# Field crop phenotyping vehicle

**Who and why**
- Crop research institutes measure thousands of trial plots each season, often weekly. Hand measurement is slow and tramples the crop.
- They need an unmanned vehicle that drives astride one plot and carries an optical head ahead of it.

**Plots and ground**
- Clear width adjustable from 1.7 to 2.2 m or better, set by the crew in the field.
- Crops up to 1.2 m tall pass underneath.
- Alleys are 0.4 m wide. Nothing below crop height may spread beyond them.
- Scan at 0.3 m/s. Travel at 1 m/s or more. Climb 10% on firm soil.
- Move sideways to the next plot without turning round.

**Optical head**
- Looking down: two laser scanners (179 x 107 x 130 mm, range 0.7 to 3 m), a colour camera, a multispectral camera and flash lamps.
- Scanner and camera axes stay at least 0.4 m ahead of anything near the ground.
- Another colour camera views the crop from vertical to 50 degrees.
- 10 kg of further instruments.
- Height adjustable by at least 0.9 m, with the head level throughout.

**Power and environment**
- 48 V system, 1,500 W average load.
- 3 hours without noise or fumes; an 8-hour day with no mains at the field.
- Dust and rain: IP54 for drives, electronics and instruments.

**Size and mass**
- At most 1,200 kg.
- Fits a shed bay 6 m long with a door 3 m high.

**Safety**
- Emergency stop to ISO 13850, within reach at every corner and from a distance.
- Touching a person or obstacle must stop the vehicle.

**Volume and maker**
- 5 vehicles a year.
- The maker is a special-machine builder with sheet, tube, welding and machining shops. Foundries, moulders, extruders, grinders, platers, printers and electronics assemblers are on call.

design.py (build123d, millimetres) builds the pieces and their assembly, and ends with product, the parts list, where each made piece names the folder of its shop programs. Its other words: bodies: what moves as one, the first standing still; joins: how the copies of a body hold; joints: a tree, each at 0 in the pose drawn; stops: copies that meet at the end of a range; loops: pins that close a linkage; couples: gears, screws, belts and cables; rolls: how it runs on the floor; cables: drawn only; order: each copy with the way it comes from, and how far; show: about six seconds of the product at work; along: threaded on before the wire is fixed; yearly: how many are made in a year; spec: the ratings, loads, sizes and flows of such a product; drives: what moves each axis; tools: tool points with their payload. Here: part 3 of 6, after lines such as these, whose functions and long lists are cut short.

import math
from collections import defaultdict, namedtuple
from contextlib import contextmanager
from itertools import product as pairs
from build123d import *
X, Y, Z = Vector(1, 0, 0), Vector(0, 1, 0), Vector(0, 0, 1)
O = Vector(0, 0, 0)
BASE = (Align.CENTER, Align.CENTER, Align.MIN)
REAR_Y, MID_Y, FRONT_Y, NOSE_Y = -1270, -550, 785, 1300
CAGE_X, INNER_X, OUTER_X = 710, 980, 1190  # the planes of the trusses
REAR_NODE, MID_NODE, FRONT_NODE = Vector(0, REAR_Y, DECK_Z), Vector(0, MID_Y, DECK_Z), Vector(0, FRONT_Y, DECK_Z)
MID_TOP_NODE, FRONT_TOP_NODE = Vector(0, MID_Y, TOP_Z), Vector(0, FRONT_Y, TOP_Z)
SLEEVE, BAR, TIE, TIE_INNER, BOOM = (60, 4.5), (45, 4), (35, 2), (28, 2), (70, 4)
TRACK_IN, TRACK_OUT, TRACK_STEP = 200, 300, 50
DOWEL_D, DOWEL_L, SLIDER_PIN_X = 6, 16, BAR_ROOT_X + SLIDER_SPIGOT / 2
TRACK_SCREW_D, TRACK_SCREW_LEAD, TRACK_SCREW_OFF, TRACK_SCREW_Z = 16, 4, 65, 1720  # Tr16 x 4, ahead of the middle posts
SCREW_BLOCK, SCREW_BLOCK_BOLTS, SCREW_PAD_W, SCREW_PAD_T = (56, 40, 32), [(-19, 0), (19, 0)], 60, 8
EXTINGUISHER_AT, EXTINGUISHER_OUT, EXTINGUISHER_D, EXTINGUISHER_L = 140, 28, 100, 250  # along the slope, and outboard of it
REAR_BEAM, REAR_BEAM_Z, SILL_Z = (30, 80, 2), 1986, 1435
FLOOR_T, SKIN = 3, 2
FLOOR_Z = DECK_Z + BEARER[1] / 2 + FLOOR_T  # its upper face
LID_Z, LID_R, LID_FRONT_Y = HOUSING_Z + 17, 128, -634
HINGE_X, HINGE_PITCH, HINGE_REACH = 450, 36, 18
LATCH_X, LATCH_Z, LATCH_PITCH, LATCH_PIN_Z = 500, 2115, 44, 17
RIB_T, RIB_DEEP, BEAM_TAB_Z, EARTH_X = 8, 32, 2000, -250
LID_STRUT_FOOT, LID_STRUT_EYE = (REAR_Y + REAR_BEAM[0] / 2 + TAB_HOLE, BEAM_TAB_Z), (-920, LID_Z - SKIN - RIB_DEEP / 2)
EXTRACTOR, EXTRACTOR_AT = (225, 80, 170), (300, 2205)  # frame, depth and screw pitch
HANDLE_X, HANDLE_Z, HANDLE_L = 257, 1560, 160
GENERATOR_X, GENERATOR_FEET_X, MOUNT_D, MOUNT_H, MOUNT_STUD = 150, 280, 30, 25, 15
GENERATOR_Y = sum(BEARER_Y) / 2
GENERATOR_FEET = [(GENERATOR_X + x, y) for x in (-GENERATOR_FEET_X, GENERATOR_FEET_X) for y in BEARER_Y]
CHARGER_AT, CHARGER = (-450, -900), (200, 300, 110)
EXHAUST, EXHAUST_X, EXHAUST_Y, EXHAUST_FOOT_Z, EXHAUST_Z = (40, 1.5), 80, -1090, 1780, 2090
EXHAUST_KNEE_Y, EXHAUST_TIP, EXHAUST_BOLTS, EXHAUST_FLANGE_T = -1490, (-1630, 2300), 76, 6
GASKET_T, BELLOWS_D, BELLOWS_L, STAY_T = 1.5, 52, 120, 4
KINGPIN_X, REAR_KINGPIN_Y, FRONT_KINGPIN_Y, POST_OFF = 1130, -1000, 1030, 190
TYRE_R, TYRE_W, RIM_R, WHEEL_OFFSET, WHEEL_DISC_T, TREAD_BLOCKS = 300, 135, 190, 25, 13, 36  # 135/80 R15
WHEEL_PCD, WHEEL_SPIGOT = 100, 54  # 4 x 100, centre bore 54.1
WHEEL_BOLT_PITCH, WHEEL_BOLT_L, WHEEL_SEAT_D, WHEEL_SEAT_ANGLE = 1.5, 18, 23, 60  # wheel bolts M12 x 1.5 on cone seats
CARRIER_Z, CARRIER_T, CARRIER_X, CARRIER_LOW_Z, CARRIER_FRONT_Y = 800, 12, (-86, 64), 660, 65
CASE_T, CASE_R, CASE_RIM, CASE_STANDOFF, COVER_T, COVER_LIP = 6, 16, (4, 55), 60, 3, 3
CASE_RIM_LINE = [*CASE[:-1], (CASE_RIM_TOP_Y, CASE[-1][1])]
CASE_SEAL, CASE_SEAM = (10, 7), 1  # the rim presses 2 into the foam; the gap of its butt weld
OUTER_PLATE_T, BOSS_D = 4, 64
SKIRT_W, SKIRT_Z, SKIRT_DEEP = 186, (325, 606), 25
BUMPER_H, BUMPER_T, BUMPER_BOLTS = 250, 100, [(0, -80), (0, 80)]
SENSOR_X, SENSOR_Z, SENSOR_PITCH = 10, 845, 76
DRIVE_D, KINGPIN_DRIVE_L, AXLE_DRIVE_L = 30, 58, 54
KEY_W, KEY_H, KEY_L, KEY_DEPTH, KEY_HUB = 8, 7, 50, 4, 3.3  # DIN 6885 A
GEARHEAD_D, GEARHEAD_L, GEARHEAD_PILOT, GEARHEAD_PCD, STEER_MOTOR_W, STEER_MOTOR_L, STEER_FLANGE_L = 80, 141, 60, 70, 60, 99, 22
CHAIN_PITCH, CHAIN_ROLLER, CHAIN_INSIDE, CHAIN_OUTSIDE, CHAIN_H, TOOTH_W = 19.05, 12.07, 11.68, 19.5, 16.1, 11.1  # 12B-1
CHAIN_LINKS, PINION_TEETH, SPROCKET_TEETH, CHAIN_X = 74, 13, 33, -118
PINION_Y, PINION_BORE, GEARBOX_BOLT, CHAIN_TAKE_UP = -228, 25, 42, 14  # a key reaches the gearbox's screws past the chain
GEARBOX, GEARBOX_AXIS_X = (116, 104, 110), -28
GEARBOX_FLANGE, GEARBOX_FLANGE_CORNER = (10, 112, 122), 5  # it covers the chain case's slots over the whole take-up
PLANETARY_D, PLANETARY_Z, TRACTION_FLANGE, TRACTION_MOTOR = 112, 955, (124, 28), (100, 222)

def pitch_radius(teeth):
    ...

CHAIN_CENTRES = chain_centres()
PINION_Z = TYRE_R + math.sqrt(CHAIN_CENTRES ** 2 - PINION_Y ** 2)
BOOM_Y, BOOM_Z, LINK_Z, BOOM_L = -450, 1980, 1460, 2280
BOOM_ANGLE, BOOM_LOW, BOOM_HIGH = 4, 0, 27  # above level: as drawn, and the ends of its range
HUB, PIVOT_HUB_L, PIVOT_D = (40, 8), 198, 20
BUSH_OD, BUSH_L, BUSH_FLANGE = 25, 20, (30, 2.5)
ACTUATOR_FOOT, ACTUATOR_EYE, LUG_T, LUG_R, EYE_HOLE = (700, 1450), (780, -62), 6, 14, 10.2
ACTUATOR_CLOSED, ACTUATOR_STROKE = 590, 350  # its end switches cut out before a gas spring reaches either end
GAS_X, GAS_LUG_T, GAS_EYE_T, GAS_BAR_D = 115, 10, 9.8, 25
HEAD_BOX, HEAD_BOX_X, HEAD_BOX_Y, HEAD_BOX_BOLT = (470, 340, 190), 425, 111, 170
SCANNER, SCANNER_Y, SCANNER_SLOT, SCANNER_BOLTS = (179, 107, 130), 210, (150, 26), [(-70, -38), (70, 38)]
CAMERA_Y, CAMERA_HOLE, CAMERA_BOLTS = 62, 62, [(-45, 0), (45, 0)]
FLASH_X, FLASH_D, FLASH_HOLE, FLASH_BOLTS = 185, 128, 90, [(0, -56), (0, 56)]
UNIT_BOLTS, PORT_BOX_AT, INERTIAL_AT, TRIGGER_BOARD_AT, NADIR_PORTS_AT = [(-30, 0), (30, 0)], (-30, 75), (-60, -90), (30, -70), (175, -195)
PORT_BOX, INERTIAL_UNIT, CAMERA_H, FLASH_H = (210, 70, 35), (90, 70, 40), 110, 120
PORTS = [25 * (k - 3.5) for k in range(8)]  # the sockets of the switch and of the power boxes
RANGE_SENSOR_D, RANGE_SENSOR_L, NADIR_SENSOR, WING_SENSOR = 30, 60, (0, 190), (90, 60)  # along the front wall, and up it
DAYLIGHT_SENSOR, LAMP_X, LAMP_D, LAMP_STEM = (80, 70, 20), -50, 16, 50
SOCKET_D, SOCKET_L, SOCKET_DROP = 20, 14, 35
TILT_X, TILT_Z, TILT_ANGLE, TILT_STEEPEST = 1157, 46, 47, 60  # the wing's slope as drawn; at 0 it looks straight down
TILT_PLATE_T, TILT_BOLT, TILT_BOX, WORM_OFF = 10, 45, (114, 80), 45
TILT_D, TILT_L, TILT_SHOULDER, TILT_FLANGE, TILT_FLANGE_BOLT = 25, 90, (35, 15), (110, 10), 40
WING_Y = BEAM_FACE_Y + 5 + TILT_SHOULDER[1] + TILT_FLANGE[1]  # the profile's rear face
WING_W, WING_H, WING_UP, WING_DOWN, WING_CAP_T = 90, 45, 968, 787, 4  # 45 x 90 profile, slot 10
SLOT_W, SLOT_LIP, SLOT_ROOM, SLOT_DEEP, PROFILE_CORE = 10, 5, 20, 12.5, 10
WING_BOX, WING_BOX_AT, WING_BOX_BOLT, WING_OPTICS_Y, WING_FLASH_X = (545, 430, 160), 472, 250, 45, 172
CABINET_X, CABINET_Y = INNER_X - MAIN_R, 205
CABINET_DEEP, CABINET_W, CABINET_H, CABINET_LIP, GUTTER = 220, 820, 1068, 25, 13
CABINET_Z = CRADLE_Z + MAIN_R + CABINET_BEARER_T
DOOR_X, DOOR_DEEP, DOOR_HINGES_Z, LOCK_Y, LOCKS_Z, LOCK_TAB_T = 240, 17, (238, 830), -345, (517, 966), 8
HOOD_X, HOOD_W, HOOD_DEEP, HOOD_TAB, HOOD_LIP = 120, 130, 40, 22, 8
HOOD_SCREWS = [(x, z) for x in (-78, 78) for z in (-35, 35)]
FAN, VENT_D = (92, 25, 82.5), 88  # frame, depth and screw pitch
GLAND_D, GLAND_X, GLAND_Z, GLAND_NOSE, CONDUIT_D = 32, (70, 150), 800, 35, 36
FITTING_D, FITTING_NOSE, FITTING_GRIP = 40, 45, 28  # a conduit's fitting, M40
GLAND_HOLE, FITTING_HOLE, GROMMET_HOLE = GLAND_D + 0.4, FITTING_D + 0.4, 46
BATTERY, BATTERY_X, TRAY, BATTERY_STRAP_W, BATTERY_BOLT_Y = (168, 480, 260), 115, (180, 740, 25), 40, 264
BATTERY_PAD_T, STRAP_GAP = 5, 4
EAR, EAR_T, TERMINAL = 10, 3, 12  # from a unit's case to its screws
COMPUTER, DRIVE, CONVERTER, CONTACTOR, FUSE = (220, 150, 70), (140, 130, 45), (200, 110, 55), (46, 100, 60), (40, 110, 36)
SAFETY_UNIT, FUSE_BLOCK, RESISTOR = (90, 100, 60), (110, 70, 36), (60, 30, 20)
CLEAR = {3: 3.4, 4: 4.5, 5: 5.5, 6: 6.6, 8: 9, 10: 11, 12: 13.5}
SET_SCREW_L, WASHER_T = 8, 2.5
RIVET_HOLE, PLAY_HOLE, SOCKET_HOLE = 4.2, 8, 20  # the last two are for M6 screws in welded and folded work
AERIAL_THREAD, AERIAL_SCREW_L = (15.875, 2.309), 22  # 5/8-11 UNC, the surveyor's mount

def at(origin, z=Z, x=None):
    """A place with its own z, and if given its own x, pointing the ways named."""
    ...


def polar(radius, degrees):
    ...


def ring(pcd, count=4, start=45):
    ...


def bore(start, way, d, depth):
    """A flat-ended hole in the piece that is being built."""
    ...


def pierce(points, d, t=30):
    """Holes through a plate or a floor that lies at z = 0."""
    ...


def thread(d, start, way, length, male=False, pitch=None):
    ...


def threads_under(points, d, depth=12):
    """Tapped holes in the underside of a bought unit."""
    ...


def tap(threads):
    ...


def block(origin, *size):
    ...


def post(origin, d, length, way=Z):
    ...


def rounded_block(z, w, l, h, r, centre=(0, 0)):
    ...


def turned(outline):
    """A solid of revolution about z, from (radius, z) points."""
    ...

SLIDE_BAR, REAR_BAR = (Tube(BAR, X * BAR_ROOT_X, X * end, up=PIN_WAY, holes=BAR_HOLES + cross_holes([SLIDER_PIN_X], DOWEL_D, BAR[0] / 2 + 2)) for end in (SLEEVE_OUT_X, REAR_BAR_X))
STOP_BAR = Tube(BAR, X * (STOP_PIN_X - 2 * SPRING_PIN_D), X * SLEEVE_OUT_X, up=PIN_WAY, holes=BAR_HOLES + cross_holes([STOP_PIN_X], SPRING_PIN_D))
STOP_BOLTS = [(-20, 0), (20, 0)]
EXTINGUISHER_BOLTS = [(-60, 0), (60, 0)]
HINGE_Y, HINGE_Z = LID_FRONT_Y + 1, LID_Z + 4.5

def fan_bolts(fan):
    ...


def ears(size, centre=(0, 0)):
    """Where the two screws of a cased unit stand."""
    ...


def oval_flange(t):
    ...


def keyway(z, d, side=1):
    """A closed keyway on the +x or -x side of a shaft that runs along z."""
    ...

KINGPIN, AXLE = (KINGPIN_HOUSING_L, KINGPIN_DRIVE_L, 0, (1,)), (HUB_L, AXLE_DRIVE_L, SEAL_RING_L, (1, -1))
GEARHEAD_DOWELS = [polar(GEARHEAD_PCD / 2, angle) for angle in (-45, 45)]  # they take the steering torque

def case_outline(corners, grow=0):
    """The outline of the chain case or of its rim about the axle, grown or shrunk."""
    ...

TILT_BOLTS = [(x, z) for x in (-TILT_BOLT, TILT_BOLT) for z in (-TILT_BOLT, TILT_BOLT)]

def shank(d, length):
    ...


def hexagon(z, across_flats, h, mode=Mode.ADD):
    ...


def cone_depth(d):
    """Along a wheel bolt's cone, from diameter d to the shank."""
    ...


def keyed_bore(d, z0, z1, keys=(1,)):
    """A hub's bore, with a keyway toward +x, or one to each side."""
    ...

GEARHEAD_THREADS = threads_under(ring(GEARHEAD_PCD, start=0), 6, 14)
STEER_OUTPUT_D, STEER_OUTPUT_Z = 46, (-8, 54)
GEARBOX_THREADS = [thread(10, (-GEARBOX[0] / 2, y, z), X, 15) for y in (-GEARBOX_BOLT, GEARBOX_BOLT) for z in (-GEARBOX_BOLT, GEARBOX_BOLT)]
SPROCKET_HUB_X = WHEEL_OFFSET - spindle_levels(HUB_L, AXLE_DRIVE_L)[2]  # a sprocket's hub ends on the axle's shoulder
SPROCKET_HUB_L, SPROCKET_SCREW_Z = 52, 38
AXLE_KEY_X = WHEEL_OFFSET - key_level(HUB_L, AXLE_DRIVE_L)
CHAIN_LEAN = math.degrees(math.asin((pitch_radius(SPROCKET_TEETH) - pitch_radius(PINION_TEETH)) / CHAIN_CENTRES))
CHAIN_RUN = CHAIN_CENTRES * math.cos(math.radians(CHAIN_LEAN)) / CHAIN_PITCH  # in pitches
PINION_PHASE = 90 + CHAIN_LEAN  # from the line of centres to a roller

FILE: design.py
def make_flanged_bush():
    flange_d, flange_t = BUSH_FLANGE
    inner, outer = PIVOT_D / 2 + 0.02, BUSH_OD / 2 + 0.022  # s7, for an H7 seat
    return turned([(inner, flange_t - BUSH_L), (outer, flange_t - BUSH_L), (outer, 0), (flange_d / 2, 0), (flange_d / 2, flange_t), (inner, flange_t)])


SCREW_BLOCK_THREADS = threads_under(SCREW_BLOCK_BOLTS, 8, 16)
TRACK_SCREW_L, SCREW_COLLAR = INNER_X - CAGE_X + TRACK_OUT + 30, (22, 12)  # from the middle of its bearing to its tip; the collar in that bearing


def make_track_nut():
    """It stands on z = 0, and the screw runs along y."""
    w, length, h = SCREW_BLOCK
    with BuildPart() as nut:
        Box(w, length, h, align=BASE)
        chamfer(nut.edges().filter_by(Axis.Y).group_by(Axis.Z)[-1], 8)
        bore((0, -length / 2, h / 2), Y, TRACK_SCREW_D + 0.06, length)
        tap(SCREW_BLOCK_THREADS)
    return nut.part


def make_track_bearing():
    d, length = (size + 0.06 for size in SCREW_COLLAR)
    with BuildPart() as bearing:
        add(make_track_nut())
        bore((0, -length / 2, SCREW_BLOCK[2] / 2), Y, d, length)
    return bearing.part


def make_track_screw():
    """Its origin is the middle of its collar, and its hexagon points to +z. The thread is drawn plain."""
    d, length = SCREW_COLLAR
    with BuildPart() as screw:
        add(turned([*shank(TRACK_SCREW_D, TRACK_SCREW_L)[:3], (TRACK_SCREW_D / 2, -length / 2), (d / 2, -length / 2), (d / 2, length / 2),
                    (TRACK_SCREW_D / 2, length / 2), (TRACK_SCREW_D / 2, SCREW_BLOCK[1] / 2 + 8), (0, SCREW_BLOCK[1] / 2 + 8)]))
        hexagon(SCREW_BLOCK[1] / 2 + 8, 13, 20)
    return screw.part


def make_steering_gearhead():
    with BuildPart() as gearhead:
        r, waist = GEARHEAD_D / 2, GEARHEAD_L - 55
        add(turned([(0, -3), (GEARHEAD_PILOT / 2, -3), (GEARHEAD_PILOT / 2, 0), (r, 0), (r, waist), (r - 1.5, waist + 1), (r - 1.5, waist + 4), (r, waist + 5),
                    (r, GEARHEAD_L - 4), (r - 4, GEARHEAD_L), (0, GEARHEAD_L)]))
        bore((0, 0, -3), Z, STEER_OUTPUT_D + 0.06, STEER_OUTPUT_Z[1])
        bore((0, 0, STEER_OUTPUT_Z[1] - 6.03), Z, STEER_OUTPUT_D + 8.06, 6.06)
        tap(GEARHEAD_THREADS)
        pierce(GEARHEAD_DOWELS, DOWEL_D, DOWEL_L + 4)
    return gearhead.part


def make_steering_output():
    with BuildPart() as output:
        post((0, 0, STEER_OUTPUT_Z[0]), STEER_OUTPUT_D, STEER_OUTPUT_Z[1] - STEER_OUTPUT_Z[0])
        post((0, 0, STEER_OUTPUT_Z[1] - 6), STEER_OUTPUT_D + 8, 6)
        keyed_bore(DRIVE_D + 0.02, STEER_OUTPUT_Z[0], STEER_OUTPUT_Z[1] - 6)
    return output.part


def make_steering_flange():
    with BuildPart() as flange:
        rounded_block(GEARHEAD_L, STEER_MOTOR_W + 8, STEER_MOTOR_W + 8, STEER_FLANGE_L, 10)
    return flange.part


def servo(z, w, length, socket_way):
    """A square servo motor with its encoder cap and its socket."""
    with BuildPart() as motor:
        rounded_block(z, w, w, 0.78 * length, w / 7)
        rounded_block(z + 0.78 * length, w - 6, w - 6, 0.22 * length, w / 5)
        post((0, 0, z + length - SOCKET_DROP), SOCKET_D, w / 2 + SOCKET_L, socket_way)
    return motor.part


def make_steering_motor():
    return servo(GEARHEAD_L + STEER_FLANGE_L, STEER_MOTOR_W, STEER_MOTOR_L, -X)


def make_bevel_gearbox():
    """Its origin is where the motor's axis meets the output's; the output points to -x."""
    with BuildPart() as gearbox:
        Box(*GEARBOX)
        chamfer(gearbox.edges().filter_by(Axis.X), 8)
        with BuildSketch(Plane.YZ.offset(-GEARBOX[0] / 2)) as flange:
            Rectangle(*GEARBOX_FLANGE[1:])
            chamfer(flange.vertices(), GEARBOX_FLANGE_CORNER)
        extrude(amount=GEARBOX_FLANGE[0])
        post(X * GEARBOX[0] / 2, BOSS_D, CARRIER_X[1] + OUTER_PLATE_T - GEARBOX_AXIS_X - GEARBOX[0] / 2, X)
        bore(X * -GEARBOX[0] / 2, X, PINION_BORE + 0.06, GEARBOX[0] - 15)
        tap(GEARBOX_THREADS)
    return gearbox.part


def make_planetary_stage():
    low, high, r = GEARBOX[2] / 2, PLANETARY_Z - PINION_Z, PLANETARY_D / 2
    with BuildPart() as stage:
        add(turned([(0, low), (r - 10, low), (r - 10, low + 15), (r, low + 30), (r, high - 70), (r - 6, high - 64), (r - 6, high), (0, high)]))
        rounded_block(high, TRACTION_FLANGE[0], TRACTION_FLANGE[0], TRACTION_FLANGE[1], 14)
    return stage.part


def make_traction_motor():
    """A quarter turn of the knob on top frees its brake, for towing and for setting the track."""
    z = PLANETARY_Z + TRACTION_FLANGE[1] - PINION_Z
    with BuildPart() as motor:
        add(servo(z, *TRACTION_MOTOR, -X))
        post((0, 0, z + TRACTION_MOTOR[1]), 24, 4)
        rounded_block(z + TRACTION_MOTOR[1], 50, 8, 14, 3)
    return motor.part


def make_gearbox_shaft():
    """Like a sprocket, it has its origin at the hub's end and z toward the inboard side."""
    with BuildPart() as shaft:
        root = SPROCKET_HUB_X - GEARBOX_AXIS_X - GEARBOX[0] / 2 + 15.03
        post((0, 0, root), PINION_BORE, SPROCKET_HUB_L + 2 - root)
        keyway(SPROCKET_HUB_X - AXLE_KEY_X, PINION_BORE)
    return shaft.part


def sprocket_screw(bore_d):
    """The thread of the set screw that bears on the key."""
    key_top = bore_d / 2 - KEY_DEPTH + KEY_H
    return thread(6, (key_top + SET_SCREW_L, 0, SPROCKET_SCREW_Z), -X, SET_SCREW_L)


def sprocket(teeth, bore_d, keys):
    """A gap between two teeth points along +x, like the keyway."""
    pitch_r, seat = pitch_radius(teeth), 0.52 * CHAIN_ROLLER
    with BuildPart() as wheel:
        with BuildSketch(Plane.XY.offset(SPROCKET_HUB_X - CHAIN_X - TOOTH_W / 2)):
            Circle(pitch_r + 0.3 * CHAIN_ROLLER)
            with PolarLocations(pitch_r, teeth):
                Circle(seat, mode=Mode.SUBTRACT)
                x, y = polar(seat, 120)
                Polygon((x, -y), (x + 10, -y - 4.8), (x + 10, y + 4.8), (x, y), align=None, mode=Mode.SUBTRACT)
        extrude(amount=TOOTH_W)
        post(O, 2 * sprocket_screw(bore_d)["from"][0], SPROCKET_HUB_L)
        keyed_bore(bore_d, 0, SPROCKET_HUB_L, keys)
        tap([sprocket_screw(bore_d)])
    return wheel.part


def make_pinion():
    return sprocket(PINION_TEETH, PINION_BORE, (1,))


def make_sprocket():
    return sprocket(SPROCKET_TEETH, DRIVE_D, AXLE[3])


def chain_rollers():
    """Their middles: the pinion is at the origin and the sprocket on +x."""
    small, large, axle = pitch_radius(PINION_TEETH), pitch_radius(SPROCKET_TEETH), X * CHAIN_CENTRES
    wrap, rollers = SPROCKET_TEETH * (0.5 + CHAIN_LEAN / 180), []
    for k in range(CHAIN_LINKS):
        if k < CHAIN_RUN:
            rollers.append(Vector(polar(small, PINION_PHASE)) + Vector(polar(k * CHAIN_PITCH, CHAIN_LEAN)))
        elif k < CHAIN_RUN + wrap:
            rollers.append(axle + Vector(polar(large, PINION_PHASE - (k - CHAIN_RUN) * 360 / SPROCKET_TEETH)))
        elif k < 2 * CHAIN_RUN + wrap:
            rollers.append(axle + Vector(polar(large, -PINION_PHASE)) - Vector(polar((k - CHAIN_RUN - wrap) * CHAIN_PITCH, -CHAIN_LEAN)))
        else:
            rollers.append(Vector(polar(small, PINION_PHASE + (CHAIN_LINKS - k) * 360 / PINION_TEETH)))
    return rollers


def make_chain():
    """The rollers between two endless side plates."""
    with BuildPart() as chain:
        with BuildSketch(Plane.XY.offset(CHAIN_INSIDE / 2), Plane.XY.offset(-CHAIN_OUTSIDE / 2)):
            for grow, mode in ((CHAIN_H / 2, Mode.ADD), (-CHAIN_H / 2, Mode.SUBTRACT)):
                small, large = pitch_radius(PINION_TEETH) + grow, pitch_radius(SPROCKET_TEETH) + grow
                with BuildLine():
                    a, d = (polar(small, side * PINION_PHASE) for side in (1, -1))
                    b, c = (Vector(polar(large, side * PINION_PHASE)) + X * CHAIN_CENTRES for side in (1, -1))
                    Line(a, b)
                    ThreePointArc(b, (CHAIN_CENTRES + large, 0), c)
                    Line(c, d)
                    ThreePointArc(d, (-small, 0), a)
                make_face(mode=mode)
        extrude(amount=(CHAIN_OUTSIDE - CHAIN_INSIDE) / 2, dir=Z)
        with Locations(*chain_rollers()):
            Cylinder(CHAIN_ROLLER / 2, CHAIN_INSIDE)
    return chain.part


def make_case_seal():
    """It is stuck round the inside of the chain cover."""
    w, t = CASE_SEAL
    with BuildPart() as seal:
        extrude(case_outline(CASE_RIM_LINE, COVER_LIP), amount=t / 2, both=True)
        extrude(case_outline(CASE_RIM_LINE, COVER_LIP - w), amount=t, both=True, mode=Mode.SUBTRACT)
    return seal.part


def make_rim():
    """Its origin is the middle of the tyre; z points outboard."""
    half, face = TYRE_W / 2 - 12, WHEEL_OFFSET + WHEEL_DISC_T
    with BuildPart() as rim:
        add(turned([(RIM_R - 4, -half - 5), (RIM_R + 14, -half - 5), (RIM_R + 14, -half), (RIM_R, -half), (RIM_R, half), (RIM_R + 14, half),
                    (RIM_R + 14, half + 5), (RIM_R - 7, half + 5), (RIM_R - 9, WHEEL_OFFSET), (RIM_R - 4, WHEEL_OFFSET - 10)]))
        add(turned([(WHEEL_SPIGOT / 2 + 0.05, WHEEL_OFFSET), (74, WHEEL_OFFSET), (74, face + 12), (66, face + 12), (64, face), (36, face), (34, face + 18),
                    (0, face + 21), (0, face + 15), (WHEEL_SPIGOT / 2 + 0.05, face + 13)]))
        with BuildSketch(Plane.XY.offset(face - 2)):
            with PolarLocations(0, 5):
                for side in (-1, 1):
                    corners = [(66, side * 8), (RIM_R - 8, side * 27), (RIM_R - 10, side * 41), (64, side * 24)]
                    Polygon(*corners[::side], align=None)
        extrude(amount=17)
        pierce(ring(WHEEL_PCD), CLEAR[12], 2 * face)
        with Locations(*[(x, y, face - cone_depth(WHEEL_SEAT_D)) for x, y in ring(WHEEL_PCD)]):
            Cone(6, WHEEL_SEAT_D / 2, cone_depth(WHEEL_SEAT_D), align=BASE, mode=Mode.SUBTRACT)
    return rim.part


def make_tyre():
    half, bead = TYRE_W / 2, TYRE_W / 2 - 12
    with BuildPart() as tyre:
        with BuildSketch(Plane.XZ) as section:
            side = [(RIM_R, bead), (RIM_R + 16, bead), (RIM_R + 40, half), (TYRE_R - 32, half), (TYRE_R, half - 14)]
            Polygon(*[(r, -z) for r, z in side], *reversed(side), align=None)
            fillet(section.vertices().filter_by_position(Axis.X, RIM_R + 30, TYRE_R), 16)
            with Locations((RIM_R + 40, 0)):
                RectangleRounded(2 * (TYRE_R - RIM_R - 53), TYRE_W - 40, 25, mode=Mode.SUBTRACT)
            with Locations(*[(TYRE_R, z) for z in (-26, 0, 26)]):
                Rectangle(12, 6, mode=Mode.SUBTRACT)
        revolve(axis=Axis.Z)
        with Locations((0, 0, -half + 12), (0, 0, half - 12)):
            with PolarLocations(TYRE_R, TREAD_BLOCKS, start_angle=5):
                Box(24, 7, 30, mode=Mode.SUBTRACT)
    return tyre.part


# ---------------------------------------------------------------- bought: boom and head
# A strut lies along z from the eye at its origin; its pins run along x.

ACTUATOR_TUBE, ACTUATOR_ROD, ACTUATOR_MOTOR, FORK_W = 38, 25, 46, 29.8
GAS_GUIDE, GAS_PISTON = 8, 5
WORM_THREADS = [thread(8, (x, y, 0), -Z, 14) for x, y in TILT_BOLTS]
WORM_SLEEVE_D, WORM_MOTOR = 45, (60, 120)


def fork(reach):
    """A slotted eye at the origin, on a stub that runs up to z = reach."""
    with BuildPart() as eye:
        with BuildSketch(Plane.YZ):
            Circle(12)
            Rectangle(24, reach, align=(Align.CENTER, Align.MIN))
            Circle(EYE_HOLE / 2, mode=Mode.SUBTRACT)
        extrude(amount=FORK_W / 2, both=True)
        Box(LUG_T + 0.6, 30, 2 * (LUG_R + 9), mode=Mode.SUBTRACT)
    return eye.part


def make_actuator_case():
    with BuildPart() as case:
        add(fork(32))
        rounded_block(32, ACTUATOR_MOTOR + 8, 2 * ACTUATOR_MOTOR + 8, 50, 22, (0, -ACTUATOR_MOTOR / 2))
        post((0, -ACTUATOR_MOTOR, 82), ACTUATOR_MOTOR, 120)
        post((0, 0, 82), ACTUATOR_TUBE, ACTUATOR_CLOSED - 125)
        bore((0, 0, 70), Z, ACTUATOR_ROD + 0.1, ACTUATOR_CLOSED)
    return case.part


def make_actuator_rod():
    with BuildPart() as rod:
        add(fork(32))
        post((0, 0, 32), ACTUATOR_ROD, ACTUATOR_CLOSED - 104)
    return rod.part


def gas_eye(spring, neck, d, length):
    with BuildPart() as eye:
        with BuildSketch(Plane.YZ):
            Circle(spring.pin)
            Rectangle(spring.pin + 2, neck, align=(Align.CENTER, Align.MIN))
            Circle(spring.pin / 2 + 0.05, mode=Mode.SUBTRACT)
        extrude(amount=GAS_EYE_T / 2, both=True)
        post((0, 0, neck), d, length)
    return eye.part


def make_gas_spring_tube(spring):
    length = spring.closed - spring.tube_neck - spring.rod_neck
    with BuildPart() as piece:
        add(gas_eye(spring, spring.tube_neck, spring.tube, length))
        bore((0, 0, spring.tube_neck + 2), Z, spring.tube - 3, length - 2 - GAS_GUIDE)
        bore((0, 0, spring.tube_neck + 2), Z, spring.rod + 0.1, length)
    return piece.part

def make_gas_spring_rod(spring):
    reach = spring.stroke + GAS_GUIDE
    with BuildPart() as piece:
        add(gas_eye(spring, spring.rod_neck, spring.rod, reach))
        post((0, 0, spring.rod_neck + reach), spring.tube - 3.1, GAS_PISTON)
    return piece.part


def make_worm_gearbox():
    """Its face lies on z = 0; the worm runs along x, on the -y side of the output."""
    w, deep = TILT_BOX
    with BuildPart() as gearbox:
        rounded_block(-deep, w, w, deep, 14)
        post((w / 2 - 4, -WORM_OFF, -deep / 2), 58, w + 12, -X)
        pierce([(0, 0)], WORM_SLEEVE_D + 0.06, 3 * deep)
        tap(WORM_THREADS)
    return gearbox.part


def make_worm_motor():
    w, deep = TILT_BOX
    with BuildPart() as motor:
        add(at((-w / 2 - 16, -WORM_OFF, -deep / 2), -X, -Z) * servo(0, *WORM_MOTOR, X))
    return motor.part


def make_worm_sleeve():
    low = (TILT_BOX[1] - TILT_L) / 2 - TILT_BOX[1]
    with BuildPart() as sleeve:
        post((0, 0, low), WORM_SLEEVE_D, TILT_L)
        keyed_bore(TILT_D + 0.02, low, low + TILT_L)
    return sleeve.part


def make_scanner():
    """It looks down through its window."""
    with BuildPart() as scanner:
        Box(*SCANNER, align=BASE)
        chamfer(scanner.edges().filter_by(Axis.Y).group_by(Axis.Z)[-1], 25)
        with Locations((0, 0, 0)):
            Box(*SCANNER_SLOT, 2, align=BASE, mode=Mode.SUBTRACT)
        post((0, 0, SCANNER[2]), SOCKET_D, SOCKET_L)
        tap(threads_under(SCANNER_BOLTS, 6))
    return scanner.part


def make_scanner_window():
    with BuildPart() as window:
        block(O, *SCANNER_SLOT, 2)
    return window.part


def make_camera():
    """It looks down, from its flange on z = 0."""
    with BuildPart() as camera:
        rounded_block(0, 110, 70, 14, 8)
        rounded_block(14, 62, 62, CAMERA_H - 14, 5)
        post(O, CAMERA_HOLE - 4, 24, -Z)
        bore((0, 0, -24), Z, CAMERA_HOLE - 12, 6)
        tap(threads_under(CAMERA_BOLTS, 6))
    return camera.part


def make_flash():
    with BuildPart() as flash:
        r = FLASH_D / 2
        add(turned([(0, 0), (r, 0), (r, 16), (r - 6, 16), (34, 75), (34, FLASH_H), (0, FLASH_H)]))
        bore(O, Z, FLASH_HOLE, 3)
        tap(threads_under(FLASH_BOLTS, 6))
    return flash.part


def make_flash_window():
    with BuildPart() as window:
        post(O, FLASH_HOLE, 3)
    return window.part


def small_unit(size, sockets):
    with BuildPart() as unit:
        rounded_block(0, *size, 4)
        for x in sockets:
            post((x, 0, size[2]), SOCKET_D, SOCKET_L)
        tap(threads_under(UNIT_BOLTS, 6))
    return unit.part


def make_port_box():
    return small_unit(PORT_BOX, PORTS)


def make_inertial_unit():
    return small_unit(INERTIAL_UNIT, [0])


def make_daylight_sensor():
    """It looks at the sky through the diffuser on its top."""
    with BuildPart() as sensor:
        add(small_unit(DAYLIGHT_SENSOR, []))
        post(Z * DAYLIGHT_SENSOR[2], 30, 4)
    return sensor.part


def make_range_sensor():
    """Its rim lies on z = 0, and it looks along +z."""
    r = RANGE_SENSOR_D / 2
    return turned([*shank(RANGE_SENSOR_D, RANGE_SENSOR_L), (r + 3, 0), (r + 3, 2), (r - 2, 3), (r - 3, 2), (0, 2)])


def make_signal_lamp():
    return turned([*shank(LAMP_D, LAMP_STEM), (15, 0), (15, 22), (11, 30), (0, 33)])


def make_profile_cap():
    """Its pegs point down, into the profile's cores."""
    with BuildPart() as cap:
        rounded_block(0, WING_W, WING_H, WING_CAP_T, 3)
        fillet(cap.edges().group_by(Axis.Z)[-1], 2)
        with Locations((-WING_H / 2, 0), (WING_H / 2, 0)):
            add(turned([*shank(PROFILE_CORE + 0.06, 12), (0, 0)]))
    return cap.part


# ---------------------------------------------------------------- bought: on the frames and in the housing

MUFFLER = (EXHAUST_X - GENERATOR_X, EXHAUST_Y - GENERATOR_Y, EXHAUST_FOOT_Z - FLOOR_Z - MOUNT_H)  # its outlet, from the generator's base
MUFFLER_THREADS = [thread(8, Vector(MUFFLER) + X * x, -Z, 14) for x in (-EXHAUST_BOLTS / 2, EXHAUST_BOLTS / 2)]
GENERATOR_RAIL_T, GENERATOR_H, GENERATOR_HALF = 4, 470, (335, 228)
STOP_BOX, BUTTON_D, RING_T, RING_REACH = (68, 68, 53), 22, 1, 24
SENSOR_THREADS = threads_under([(-SENSOR_PITCH / 2, 0), (SENSOR_PITCH / 2, 0)], 6)
HANDLE_THREADS = threads_under([(-HANDLE_L / 2, 0), (HANDLE_L / 2, 0)], 6)
BEACON_THREADS, AERIAL_THREADS = threads_under([(0, 0)], 6), [thread(AERIAL_THREAD[0], O, Z, 20, pitch=AERIAL_THREAD[1])]
EXTINGUISHER_RISE, EXTINGUISHER_FOOT = EXTINGUISHER_D / 2 + 14, 40


def make_generator_frame():
    """Two hoops, two rails under the engine and two bars under the tank."""
    x, y = GENERATOR_HALF
    with BuildPart() as frame:
        for side in (-1, 1):
            with BuildSketch(Plane.YZ.offset(side * x)):
                with Locations((0, GENERATOR_H / 2)):
                    RectangleRounded(2 * y, GENERATOR_H, 60)
                    RectangleRounded(2 * y - 44, GENERATOR_H - 44, 38, mode=Mode.SUBTRACT)
            extrude(amount=11, both=True)
            block((side * GENERATOR_FEET_X, 0, 0), 110, 2 * y, GENERATOR_RAIL_T)
            block((0, side * 90, 0), 2 * x, 50, 30)
            block((0, 55 + side * 95, GENERATOR_H - 22), 2 * x, 30, 22)
        pierce([(fx - GENERATOR_X, fy - GENERATOR_Y) for fx, fy in GENERATOR_FEET], CLEAR[6])
    return frame.part


def make_generator_engine():
    """Crankcase, slanting cylinder, starter cowl, air filter and silencer."""
    x, y, z = MUFFLER
    with BuildPart() as engine:
        rounded_block(30, 170, 240, 200, 30, (-85, 0))
        post((-170, 0, 165), 250, 70, -X)
        post((-240, 0, 165), 150, 30, -X)
        with Locations(at((-85, -20, 190), (0, -0.5, 1))):
            Box(130, 120, 150, align=BASE)
        rounded_block(230, 120, 110, 130, 20, (-110, 75))
        rounded_block(z - 105, 230, 100, 105, 30, (x, y))
        bore(MUFFLER, -Z, EXHAUST[0] - 4, 60)
        tap(MUFFLER_THREADS)
    return engine.part


def make_generator_alternator():
    with BuildPart() as alternator:
        post((0, 0, 150), 190, 250, X)
        block((180, 0, 30), 70, 230, 45)
        rounded_block(235, 130, 110, 70, 10, (150, 0))
    return alternator.part


def make_generator_tank():
    with BuildPart() as tank:
        rounded_block(GENERATOR_H, 520, 290, 120, 50, (0, 55))
        fillet(tank.edges().group_by(Axis.Z)[-1], 30)
        post((120, 55, GENERATOR_H + 120), 80, 25)
    return tank.part


def make_exhaust_gasket():
    return oval_flange(GASKET_T)


def make_bellows():
    """A plain end for welding on each side of ten convolutions."""
    r, wall, cuff = EXHAUST[0] / 2, EXHAUST[1], 20
    step = (BELLOWS_L - 2 * cuff) / 20
    outside = [(r, 0), *[(BELLOWS_D / 2 if k % 2 else r, cuff + k * step) for k in range(21)], (r, BELLOWS_L)]
    return turned(outside + [(x - wall, z) for x, z in reversed(outside)])


def make_rubber_mount():
    with BuildPart() as mount:
        add(turned([*shank(6, MOUNT_STUD), (MOUNT_D / 2, 0), (MOUNT_D / 2, MOUNT_H), (0, MOUNT_H)]))
        bore((0, 0, MOUNT_H), -Z, 6, 8)
    return mount.part


def hinge_leaf(way, knuckles):
    """It lies on z = 0 and reaches the way named along y; its knuckles, each a start and a length, run along x."""
    pin_z = HINGE_Z - LID_Z
    with BuildPart() as leaf:
        block((0, way * 16.5, 0), 60, 23, SKIN)
        for start, length in knuckles:
            post((start, 0, pin_z), 2 * pin_z - 0.4, length, X)
            block((start + length / 2, way * 3, 0), length, 5, SKIN)
        pierce([(x, way * HINGE_REACH) for x in (-HINGE_PITCH / 2, HINGE_PITCH / 2)], RIVET_HOLE)
    return leaf.part


def make_hinge_leaf():
    with BuildPart() as leaf:
        add(hinge_leaf(1, [(-30, 15), (15, 15)]))
        post((-30, 0, HINGE_Z - LID_Z), 4.5, 60, X)
    return leaf.part


def make_hinge_flap():
    with BuildPart() as flap:
        add(hinge_leaf(-1, [(-14.8, 29.6)]))
        bore((-30, 0, HINGE_Z - LID_Z), X, 4.6, 60)
    return flap.part


def make_earth_ring():
    """A cable lug; its barrel points along +x."""
    with BuildPart() as terminal:
        post(O, 12, RING_T)
        block((8, 0, 0), 8, 6, RING_T)
        post((10, 0, 3.2), 6.4, RING_REACH - 10, X)
        pierce([(0, 0)], 6.4)
    return terminal.part


def latch_foot(h):
    with BuildPart() as foot:
        rounded_block(0, LATCH_PITCH + 16, 24, SKIN, 6)
        rounded_block(0, 26, 24, h, 3)
        pierce([(-LATCH_PITCH / 2, 0), (LATCH_PITCH / 2, 0)], RIVET_HOLE)
    return foot.part


def make_latch_bracket():
    with BuildPart() as bracket:
        add(latch_foot(24))
        with Locations((0, 0, 8)):
            Box(18.4, 24, 20, align=BASE, mode=Mode.SUBTRACT)
        post((-13, 0, LATCH_PIN_Z), 5, 26, X)
    return bracket.part


def make_latch_strap():
    """It hangs toward -y; its block is pulled past the keeper, and is drawn as far into it as the rubber is stretched."""
    reach = LATCH_Z - REAR_BEAM_Z
    with BuildPart() as strap:
        post((-9, 0, LATCH_PIN_Z), 14, 18, X)
        block((0, -(reach + 30) / 2, LATCH_PIN_Z - 4.5), 18, reach + 30, 9)
        block((0, -reach - 18, 3), 22, 16, 10)
        post((-22, -reach - 34, LATCH_PIN_Z), 16, 44, X)
        bore((-9, 0, LATCH_PIN_Z), X, 5.1, 18)
    return strap.part


def make_latch_keeper():
    return latch_foot(12)


def make_handle():
    with BuildPart() as handle:
        with BuildLine() as bow:
            FilletPolyline(*[(side * HANDLE_L / 2, 0, z) for side, z in ((-1, 0), (-1, 42), (1, 42), (1, 0))], radius=24)
        with BuildSketch():
            with Locations((-HANDLE_L / 2, 0)):
                Circle(10)
        sweep(path=bow.wire())
        tap(HANDLE_THREADS)
    return handle.part


def panel_head(top):
    """A 22 mm operator: its collar lies on z = 0."""
    return turned([*shank(BUTTON_D, 13), (15, 0), (15, 11), *top])


def make_stop_button():
    return panel_head([(10, 11), (10, 20), (20, 20), (20, 32), (14, 39), (0, 39)])


def make_start_button():
    return panel_head([(11, 11), (11, 14), (0, 14)])


def make_key_switch():
    with BuildPart() as switch:
        add(panel_head([(10, 11), (10, 22), (0, 22)]))
        block((0, 0, 22), 2.5, 22, 22)
    return switch.part


def make_contact_block():
    """It screws onto an operator from behind the panel, which lies on z = 0."""
    with BuildPart() as contacts:
        rounded_block(0, 30, 40, 45, 3)
        bore(O, Z, BUTTON_D, 13)
    return contacts.part


def make_stop_box():
    with BuildPart() as station:
        rounded_block(0, *STOP_BOX, 6)
        tap(threads_under(STOP_BOLTS, 5, 10))
    return station.part


def make_stop_mushroom():
    z = STOP_BOX[2]
    return turned([(0, z), (15, z), (15, z + 11), (10, z + 11), (10, z + 20), (20, z + 20), (20, z + 32), (14, z + 39), (0, z + 39)])


def stud_base(outline, threads):
    """A round fitting with one tapped hole underneath."""
    with BuildPart() as fitting:
        add(turned([(0, 0), *outline]))
        tap(threads)
    return fitting.part


def make_beacon_base():
    return stud_base([(30, 0), (30, 18), (0, 18)], BEACON_THREADS)


def make_beacon_dome():
    return turned([(0, 18), (29, 18), (27, 75), (22, 86), (12, 92), (0, 93)])


def make_gnss_antenna():
    return stud_base([(20, 0), (20, 12), (14, 18), (14, 100), (55, 108), (88, 132), (88, 140), (65, 152), (0, 160)], AERIAL_THREADS)


def make_whip_aerial():
    return stud_base([(14, 0), (14, 25), (5, 60), (3, 250), (0, 250)], AERIAL_THREADS)


def make_extinguisher():
    """It lies along x in its bracket, with the valve toward +x."""
    r, half = EXTINGUISHER_D / 2, EXTINGUISHER_L / 2
    with BuildPart() as bottle:
        add(at(Z * EXTINGUISHER_RISE, X) * turned([(0, EXTINGUISHER_FOOT - half), (r, EXTINGUISHER_FOOT - half), (r, half - 40), (r - 8, half - 18), (r - 22, half - 5), (15, half), (0, half)]))
        block(O, 150, 30, 20)
        tap(threads_under(EXTINGUISHER_BOLTS, 6))
    return bottle.part


def make_extinguisher_foot():
    with BuildPart() as foot:
        post((-EXTINGUISHER_L / 2, 0, EXTINGUISHER_RISE), EXTINGUISHER_D + 4, EXTINGUISHER_FOOT, X)
        fillet(foot.edges().filter_by(GeomType.CIRCLE).sort_by(Axis.X)[0], 10)
    return foot.part


def make_extinguisher_valve():
    half = EXTINGUISHER_L / 2
    with BuildPart() as valve:
        post((half, 0, EXTINGUISHER_RISE), 28, 45, X)
        block((half + 50, 0, EXTINGUISHER_RISE - 20), 10, 20, 85)
        block((half + 25, 0, EXTINGUISHER_RISE), 8, 20, 60)
    return valve.part


def make_obstacle_sensor():
    with BuildPart() as sensor:
        rounded_block(0, SENSOR_PITCH + 18, 44, 14, 8)
        rounded_block(14, 70, 56, 36, 12)
        for x in (-16, 16):
            bore((x, 0, 50), -Z, 22, 2)
        tap(SENSOR_THREADS)
    return sensor.part


def make_bumper():
    """Foam on a rail, with the contact strip inside; its back lies on z = 0."""
    with BuildPart() as bumper:
        rounded_block(0, SKIRT_W, BUMPER_H, BUMPER_T, 6)
        fillet(bumper.edges().group_by(Axis.Z)[-1], 5)
        tap(threads_under(BUMPER_BOLTS, 6))
    return bumper.part


def make_grommet():
    """The panel lies between z = 0 and its thickness; the tapered lip is pushed through it."""
    inner, hole = CONDUIT_D / 2, GROMMET_HOLE / 2
    return turned([(inner, -4), (hole + 2, -4), (hole + 4, -2), (hole + 4, 0), (hole, 0), (hole, SKIN), (hole + 1.2, SKIN), (hole - 0.5, SKIN + 4), (inner, SKIN + 4)])


# ---------------------------------------------------------------- bought: cabinets

LID_SEAL = (10, 3)  # a box's rim presses a third into it
SEAL_INSET, DOOR_SEAL_W, DOOR_SEAL_T, HINGE_D, HINGE_L = 16, 16, 7, 12, 60
LOCK_REACH = DOOR_X - CABINET_DEEP + SKIN
FAN_THREADS, EXTRACTOR_THREADS = (threads_under(fan_bolts(size), 5) for size in (FAN, EXTRACTOR))  # the screws cut them
EXTRACTOR_THREADS += [thread(5, (x, y, EXTRACTOR[1]), -Z, 12) for x, y in fan_bolts(EXTRACTOR)]
GUARD_WIRE, GUARD_GAP = 2, 6
POLE_X, POLE_Y, POLE_H = 50, 190, 14


def cased_unit(size):
    """An electrical unit on a base with two ears; a strip of terminals runs along each of its other sides."""
    w, l, h = size
    with BuildPart() as unit:
        rounded_block(0, w + 4 * EAR, min(l, 60), EAR_T, 4)
        rounded_block(0, w, l, h, 3)
        for side in (-1, 1):
            block((0, side * (l + TERMINAL) / 2, 0), w - 10, TERMINAL, 2 * TERMINAL)
        if w > 100:
            with Locations((0, 0, h)):
                with GridLocations(w / 6, 0, 5, 1):
                    Box(w / 12, l, h / 3, mode=Mode.SUBTRACT)
        pierce(ears(size), CLEAR[5])
    return unit.part


def make_charger():
    return cased_unit(CHARGER)


def make_computer():
    return cased_unit(COMPUTER)


def make_drive():
    return cased_unit(DRIVE)


def make_converter():
    return cased_unit(CONVERTER)


def make_contactor():
    return cased_unit(CONTACTOR)


def make_fuse():
    return cased_unit(FUSE)


def make_safety_unit():
    return cased_unit(SAFETY_UNIT)


def make_fuse_block():
    return cased_unit(FUSE_BLOCK)


def make_resistor():
    return cased_unit(RESISTOR)


def make_battery():
    with BuildPart() as battery:
        Box(*BATTERY, align=BASE)
        chamfer(battery.edges().group_by(Axis.Z)[-1], 6)
        for y in (-POLE_Y, POLE_Y):
            post((POLE_X, y, BATTERY[2]), 26, POLE_H)
    return battery.part


def make_battery_pad():
    with BuildPart() as pad:
        block(O, BATTERY_STRAP_W, BATTERY[1] - 80, BATTERY_PAD_T)
    return pad.part


def make_tube_plug():
    """Its shoulder lies on z = 0."""
    outside, inside = BOOM[0] / 2, BOOM[0] / 2 - BOOM[1] + 0.03
    return turned([(0, 4), (outside - 2, 4), (outside, 2), (outside, 0), (inside, 0), (inside, -16), (inside - 1, -18), (inside - 3, -18), (inside - 3, 1), (0, 1)])


def fan(size, threads):
    """Frame and rotor as one."""
    w, deep, _ = size
    with BuildPart() as unit:
        rounded_block(0, w, w, deep, 4)
        bore(O, Z, w - 4, deep)
        post(O, 0.4 * w, deep)
        with Locations((0, 0, deep / 2)):
            with PolarLocations(w / 3, 7):
                Box(0.32 * w, w / 5, 1.5, rotation=(40, 0, 0))
        tap(threads)
    return unit.part


def make_fan():
    return fan(FAN, FAN_THREADS)


def make_extractor():
    return fan(EXTRACTOR, EXTRACTOR_THREADS)


def make_finger_guard():
    """Rings on two crossed spokes; the wire is drawn square."""
    with BuildPart() as guard:
        with BuildSketch():
            for r in range(EXTRACTOR[0] // 2, GUARD_GAP, -GUARD_GAP - GUARD_WIRE):
                Circle(r)
                Circle(r - GUARD_WIRE, mode=Mode.SUBTRACT)
            for angle in (-45, 45):
                Rectangle(EXTRACTOR[2] * math.sqrt(2), 2 * GUARD_WIRE, rotation=angle)
            with Locations(*fan_bolts(EXTRACTOR)):
                Circle(6)
        extrude(amount=GUARD_WIRE)
        pierce(fan_bolts(EXTRACTOR), CLEAR[5])
    return guard.part


def make_filter_mat(h):
    """It fills a hood of height h, and comes off with it to be washed."""
    with BuildPart() as mat:
        block(O, HOOD_W - 2 * SKIN, h - 2 * SKIN, HOOD_DEEP - SKIN)
        chamfer(mat.edges().group_by(Axis.Z)[0], SKIN)
    return mat.part


def make_grille():
    """A louvred inlet, which lies on z = 0."""
    with BuildPart() as grille:
        rounded_block(0, HOOD_W + 46, 104, SKIN, 6)
        rounded_block(0, HOOD_W, 100, 12, 6)
        with GridLocations(0, 13, 1, 6):
            Box(HOOD_W - 16, 7, 30, mode=Mode.SUBTRACT)
        pierce(HOOD_SCREWS, CLEAR[5])
    return grille.part


def make_gland():
    with BuildPart() as gland:
        add(turned([*shank(GLAND_D, 9), (15.5, 0), (15.5, 16), (18, 16), (18, GLAND_NOSE - 5), (13, GLAND_NOSE), (0, GLAND_NOSE)]))
        hexagon(0, 36, 8)
        pierce([(0, 0)], 21, 100)
    return gland.part


def make_conduit_fitting():
    """The conduit snaps into its nose, on a sealing ring."""
    r = CONDUIT_D / 2 + 6
    with BuildPart() as fitting:
        add(turned([*shank(FITTING_D, 12), (r, 0), (r, FITTING_NOSE - 3), (r - 3, FITTING_NOSE), (0, FITTING_NOSE)]))
        hexagon(0, 2 * r + 2, 10)
        pierce([(0, 0)], CONDUIT_D - 6, 100)
        bore(Z * FITTING_NOSE, -Z, CONDUIT_D, FITTING_GRIP)
    return fitting.part


def make_panel_nut(d, across_flats):
    with BuildPart() as nut:
        hexagon(0, across_flats, 7)
        pierce([(0, 0)], d)
    return nut.part


def foam_frame(w, h, strip, t):
    """It is stuck to the inside of a door or a lid, on z = 0."""
    with BuildPart() as seal:
        with BuildSketch():
            RectangleRounded(w, h, strip / 2)
            RectangleRounded(w - 2 * strip, h - 2 * strip, 2, mode=Mode.SUBTRACT)
        extrude(amount=t)
    return seal.part


def make_door_seal():
    return foam_frame(CABINET_W - 2 * SEAL_INSET, CABINET_H - 2 * SEAL_INSET, DOOR_SEAL_W, DOOR_SEAL_T)


def make_box_seal():
    return foam_frame(*HEAD_BOX[:2], *LID_SEAL)


def make_wing_seal():
    return foam_frame(*WING_BOX[:2], *LID_SEAL)


def hinge_half(outline, way):
    """A barrel along z; its leaf reaches the way named along x, and lies on the wall at y = -HINGE_D / 2."""
    with BuildPart() as half:
        add(turned(outline))
        with Locations((way * 9, 1 - HINGE_D / 2, way * (HINGE_L / 4 - 2))):
            Box(18, 2, HINGE_L / 2 - 8)
    return half.part


def make_hinge_pin():
    r, half = HINGE_D / 2, HINGE_L / 2
    return hinge_half([(0, -half), (r - 3, -half), (r, 4 - half), (r, 0), (3.5, 0), (3.5, 21), (2.5, 22), (0, 22)], -1)


def make_hinge_socket():
    r, half = HINGE_D / 2, HINGE_L / 2
    return hinge_half([(3.55, 0), (r, 0), (r, half - 4), (r - 3, half), (0, half), (0, 23), (3.55, 23)], 1)


def make_door_screw():
    """The washer that seals its hole is drawn as part of the head."""
    with BuildPart() as screw:
        add(turned([*shank(6, LOCK_REACH + LOCK_TAB_T + 2)[:3], (3, 3 - LOCK_REACH), (4, 3 - LOCK_REACH), (4, 0), (12, 0), (11, 6), (0, 6)]))
        with Locations((0, 0, 6)):
            Box(3, 14, 6, mode=Mode.SUBTRACT)
    return screw.part


# ---------------------------------------------------------------- placing

PLACES, BODIES, JOINS, ORDER = defaultdict(list), defaultdict(list), [], []
JOINTS, DRIVES, LOOPS, COUPLES, STOPS, WHEELS = [], [], [], [], [], []
BENCHES = [ORDER]  # the list of steps that is being written is the last
SIDES = {"right": 1, "left": -1}


def numbers(vector):
    return [round(v, 4) for v in vector]


def upright(x, y, z):
    """For a plate in the y-z plane."""
    return at((x, y, z), X, Y)


def across(x, y, z):
    """For a plate in the x-z plane; its own z points to the rear."""
    return at((x, y, z), -Y, X)


def join(kind, copies, *others):
    """Lists of one length are joined in pairs, others each to each."""
    for partners in others:
        JOINS.extend([a, b, kind] for a, b in (zip if len(partners) == len(copies) else pairs)(copies, partners))


class Station:
    """A frame on one of the bodies, in which pieces are placed. With hand = -1 it is mirrored in x."""

    def __init__(self, body, place=Location(), hand=1):
        self.body, self.place, self.hand = body, place, hand

    def way(self, v):
        v, plane = Vector(v), Plane(self.place)
        return plane.x_dir * v.X * self.hand + plane.y_dir * v.Y + plane.z_dir * v.Z

    def point(self, p):
        return self.place.position + self.way(p)

    def locate(self, local, flip):
        """In a mirrored frame a piece is turned over along its own axis `flip`, across which it is symmetric."""
        plane = Plane(local)
        x, z = (self.way(way) * (self.hand if flip == name else 1) for name, way in (("x", plane.x_dir), ("z", plane.z_dir)))
        return Plane(self.point(plane.origin), x_dir=x, z_dir=z).location

    def within(self, local=Location(), body=None):
        return Station(body or self.body, self.locate(local, "x"), self.hand)

    def copy(self, name, places=Location(), flip="y"):
        copies = []
        for local in places if isinstance(places, list) else [places]:
            PLACES[name].append(self.locate(local, flip))
            copies.append(f"{name}-{len(PLACES[name])}")
        BODIES[self.body] += copies
        return copies

    def step(self, copies, way=None, travel=60):
        """way: where the copies come from, or a list of moves outward from their place."""
        step = {"put": copies}
        if isinstance(way, list):
            step["path"] = [numbers(self.way(move)) for move in way]
        elif way is not None:
            step.update({"from": numbers(self.way(way).normalized()), "travel": travel})
        BENCHES[-1].append(step)

    def put(self, name, places=Location(), way=None, travel=60, flip="y", **joins):
        copies = self.copy(name, places, flip)
        self.step(copies, way, travel)
        for kind, others in joins.items():
            join(kind, copies, *others)
        return copies

    def unit(self, names, place=Location(), way=None, travel=60):
        """The parts of one bought unit."""
        copies = [copy for name in names for copy in self.copy(name, place)]
        self.step(copies, way, travel)
        return copies

    def fasten(self, name, points, way, travel=45, **joins):
        """Screws, nuts or rivets, whose heads point the way named."""
        return self.put(name, [at(p, way) for p in points], way, travel, **joins)

    @contextmanager
    def group(self, name, way, travel=60):
        """What is put inside is built aside first, and then put in as one."""
        BENCHES.append([])
        yield
        ORDER.append({"group": name, "steps": BENCHES.pop()})
        self.step(["@" + name], way, travel)


def joint(name, kind, on, moves, point, axis, **more):
    JOINTS.append({"name": name, "type": kind, "on": on.body, "moves": moves.body, "at": numbers(point), "axis": numbers(axis), **more})


def drive(name, by, rated, peak, speed, brake):
    DRIVES.append({"joint": name, "by": by, "rated": rated, "peak": peak, "speed": speed, "brake": brake})


def strut(name, parts, foot, eye, carried):
    """A two-part strut from the centre frame to what it carries; gives its stations and its copies."""
    way = (eye - foot).normalized()
    lower, upper = Station(name, at(foot, way, X)), Station(f"{name} head", at(eye, -way, X))
    joint(f"{name} foot", "hinge", CENTRE, lower, foot, X)
    joint(f"{name} stroke", "slide", lower, upper, eye, way)
    LOOPS.append({"between": [upper.body, carried.body], "at": numbers(eye), "axis": numbers(X)})
    return lower, upper, lower.copy(parts[0]) + upper.copy(parts[1])


def hang_gas_spring(name, parts, screw, foot, eye, carried, way):
    """foot and eye are the seats of its two shoulder screws, which face outboard."""
    out = X * math.copysign(1, foot.X)
    spring = strut(name, parts, foot + out * 5, eye + out * 5, carried)[2]
    CENTRE.step(spring, way)
    for on, seat in ((CENTRE, foot), (Station(carried.body), eye)):
        on.put(screw, at(seat, out), way)
    return spring


def on_plane(place, points, z=0):
    return [(place * Pos(x, y, z)).position for x, y in points]


def copies(name, piece):
    return [place * piece for place in PLACES[name]]


CENTRE = Station("centre")
HALVES = [Station("centre", hand=hand) for hand in SIDES.values()]
SIDE_FRAMES = {side: Station(f"{side} side", hand=hand) for side, hand in SIDES.items()}
CABINETS = {side: Station(f"{side} side", Pos(hand * CABINET_X, CABINET_Y, CABINET_Z) * Rot(0, 0, 90 - 90 * hand)) for side, hand in SIDES.items()}
LEGS = {(side, end): Station(f"{side} side", Pos(hand * KINGPIN_X, y) * Rot(0, 0, 90 - 90 * facing), hand * facing)
        for side, hand in SIDES.items() for end, y, facing in (("rear", REAR_KINGPIN_Y, 1), ("front", FRONT_KINGPIN_Y, -1))}
BOOM_FRAME = Station("boom", Pos(0, BOOM_Y, BOOM_Z) * Rot(BOOM_ANGLE, 0, 0))
LINK_FRAME = Station("lower link", Pos(0, BOOM_Y, LINK_Z) * Rot(BOOM_ANGLE, 0, 0))
HEAD = Station("head", Pos(LINK_FRAME.point(Y * BOOM_L)))
WING = HEAD.within(Pos(TILT_X, WING_Y, TILT_Z) * Rot(0, TILT_ANGLE, 0), "wing")
EARTH = CENTRE.within(upright(EARTH_X, *LID_STRUT_FOOT))
REVERSED = Pos(0, MID_Y + FRONT_Y) * Rot(0, 0, 180)  # turns a member of the long bay end for end
SCREW_PAD_Z = TRACK_SCREW_Z - (SCREW_BLOCK[2] + SCREW_PAD_T) / 2
BARS = [("Slide bar", SLIDE_BAR, MID_NODE), ("Slide bar", SLIDE_BAR, FRONT_NODE), ("Slide bar", SLIDE_BAR, MID_TOP_NODE),
        ("Rear bar", REAR_BAR, REAR_NODE), ("Stop bar", STOP_BAR, FRONT_TOP_NODE)]
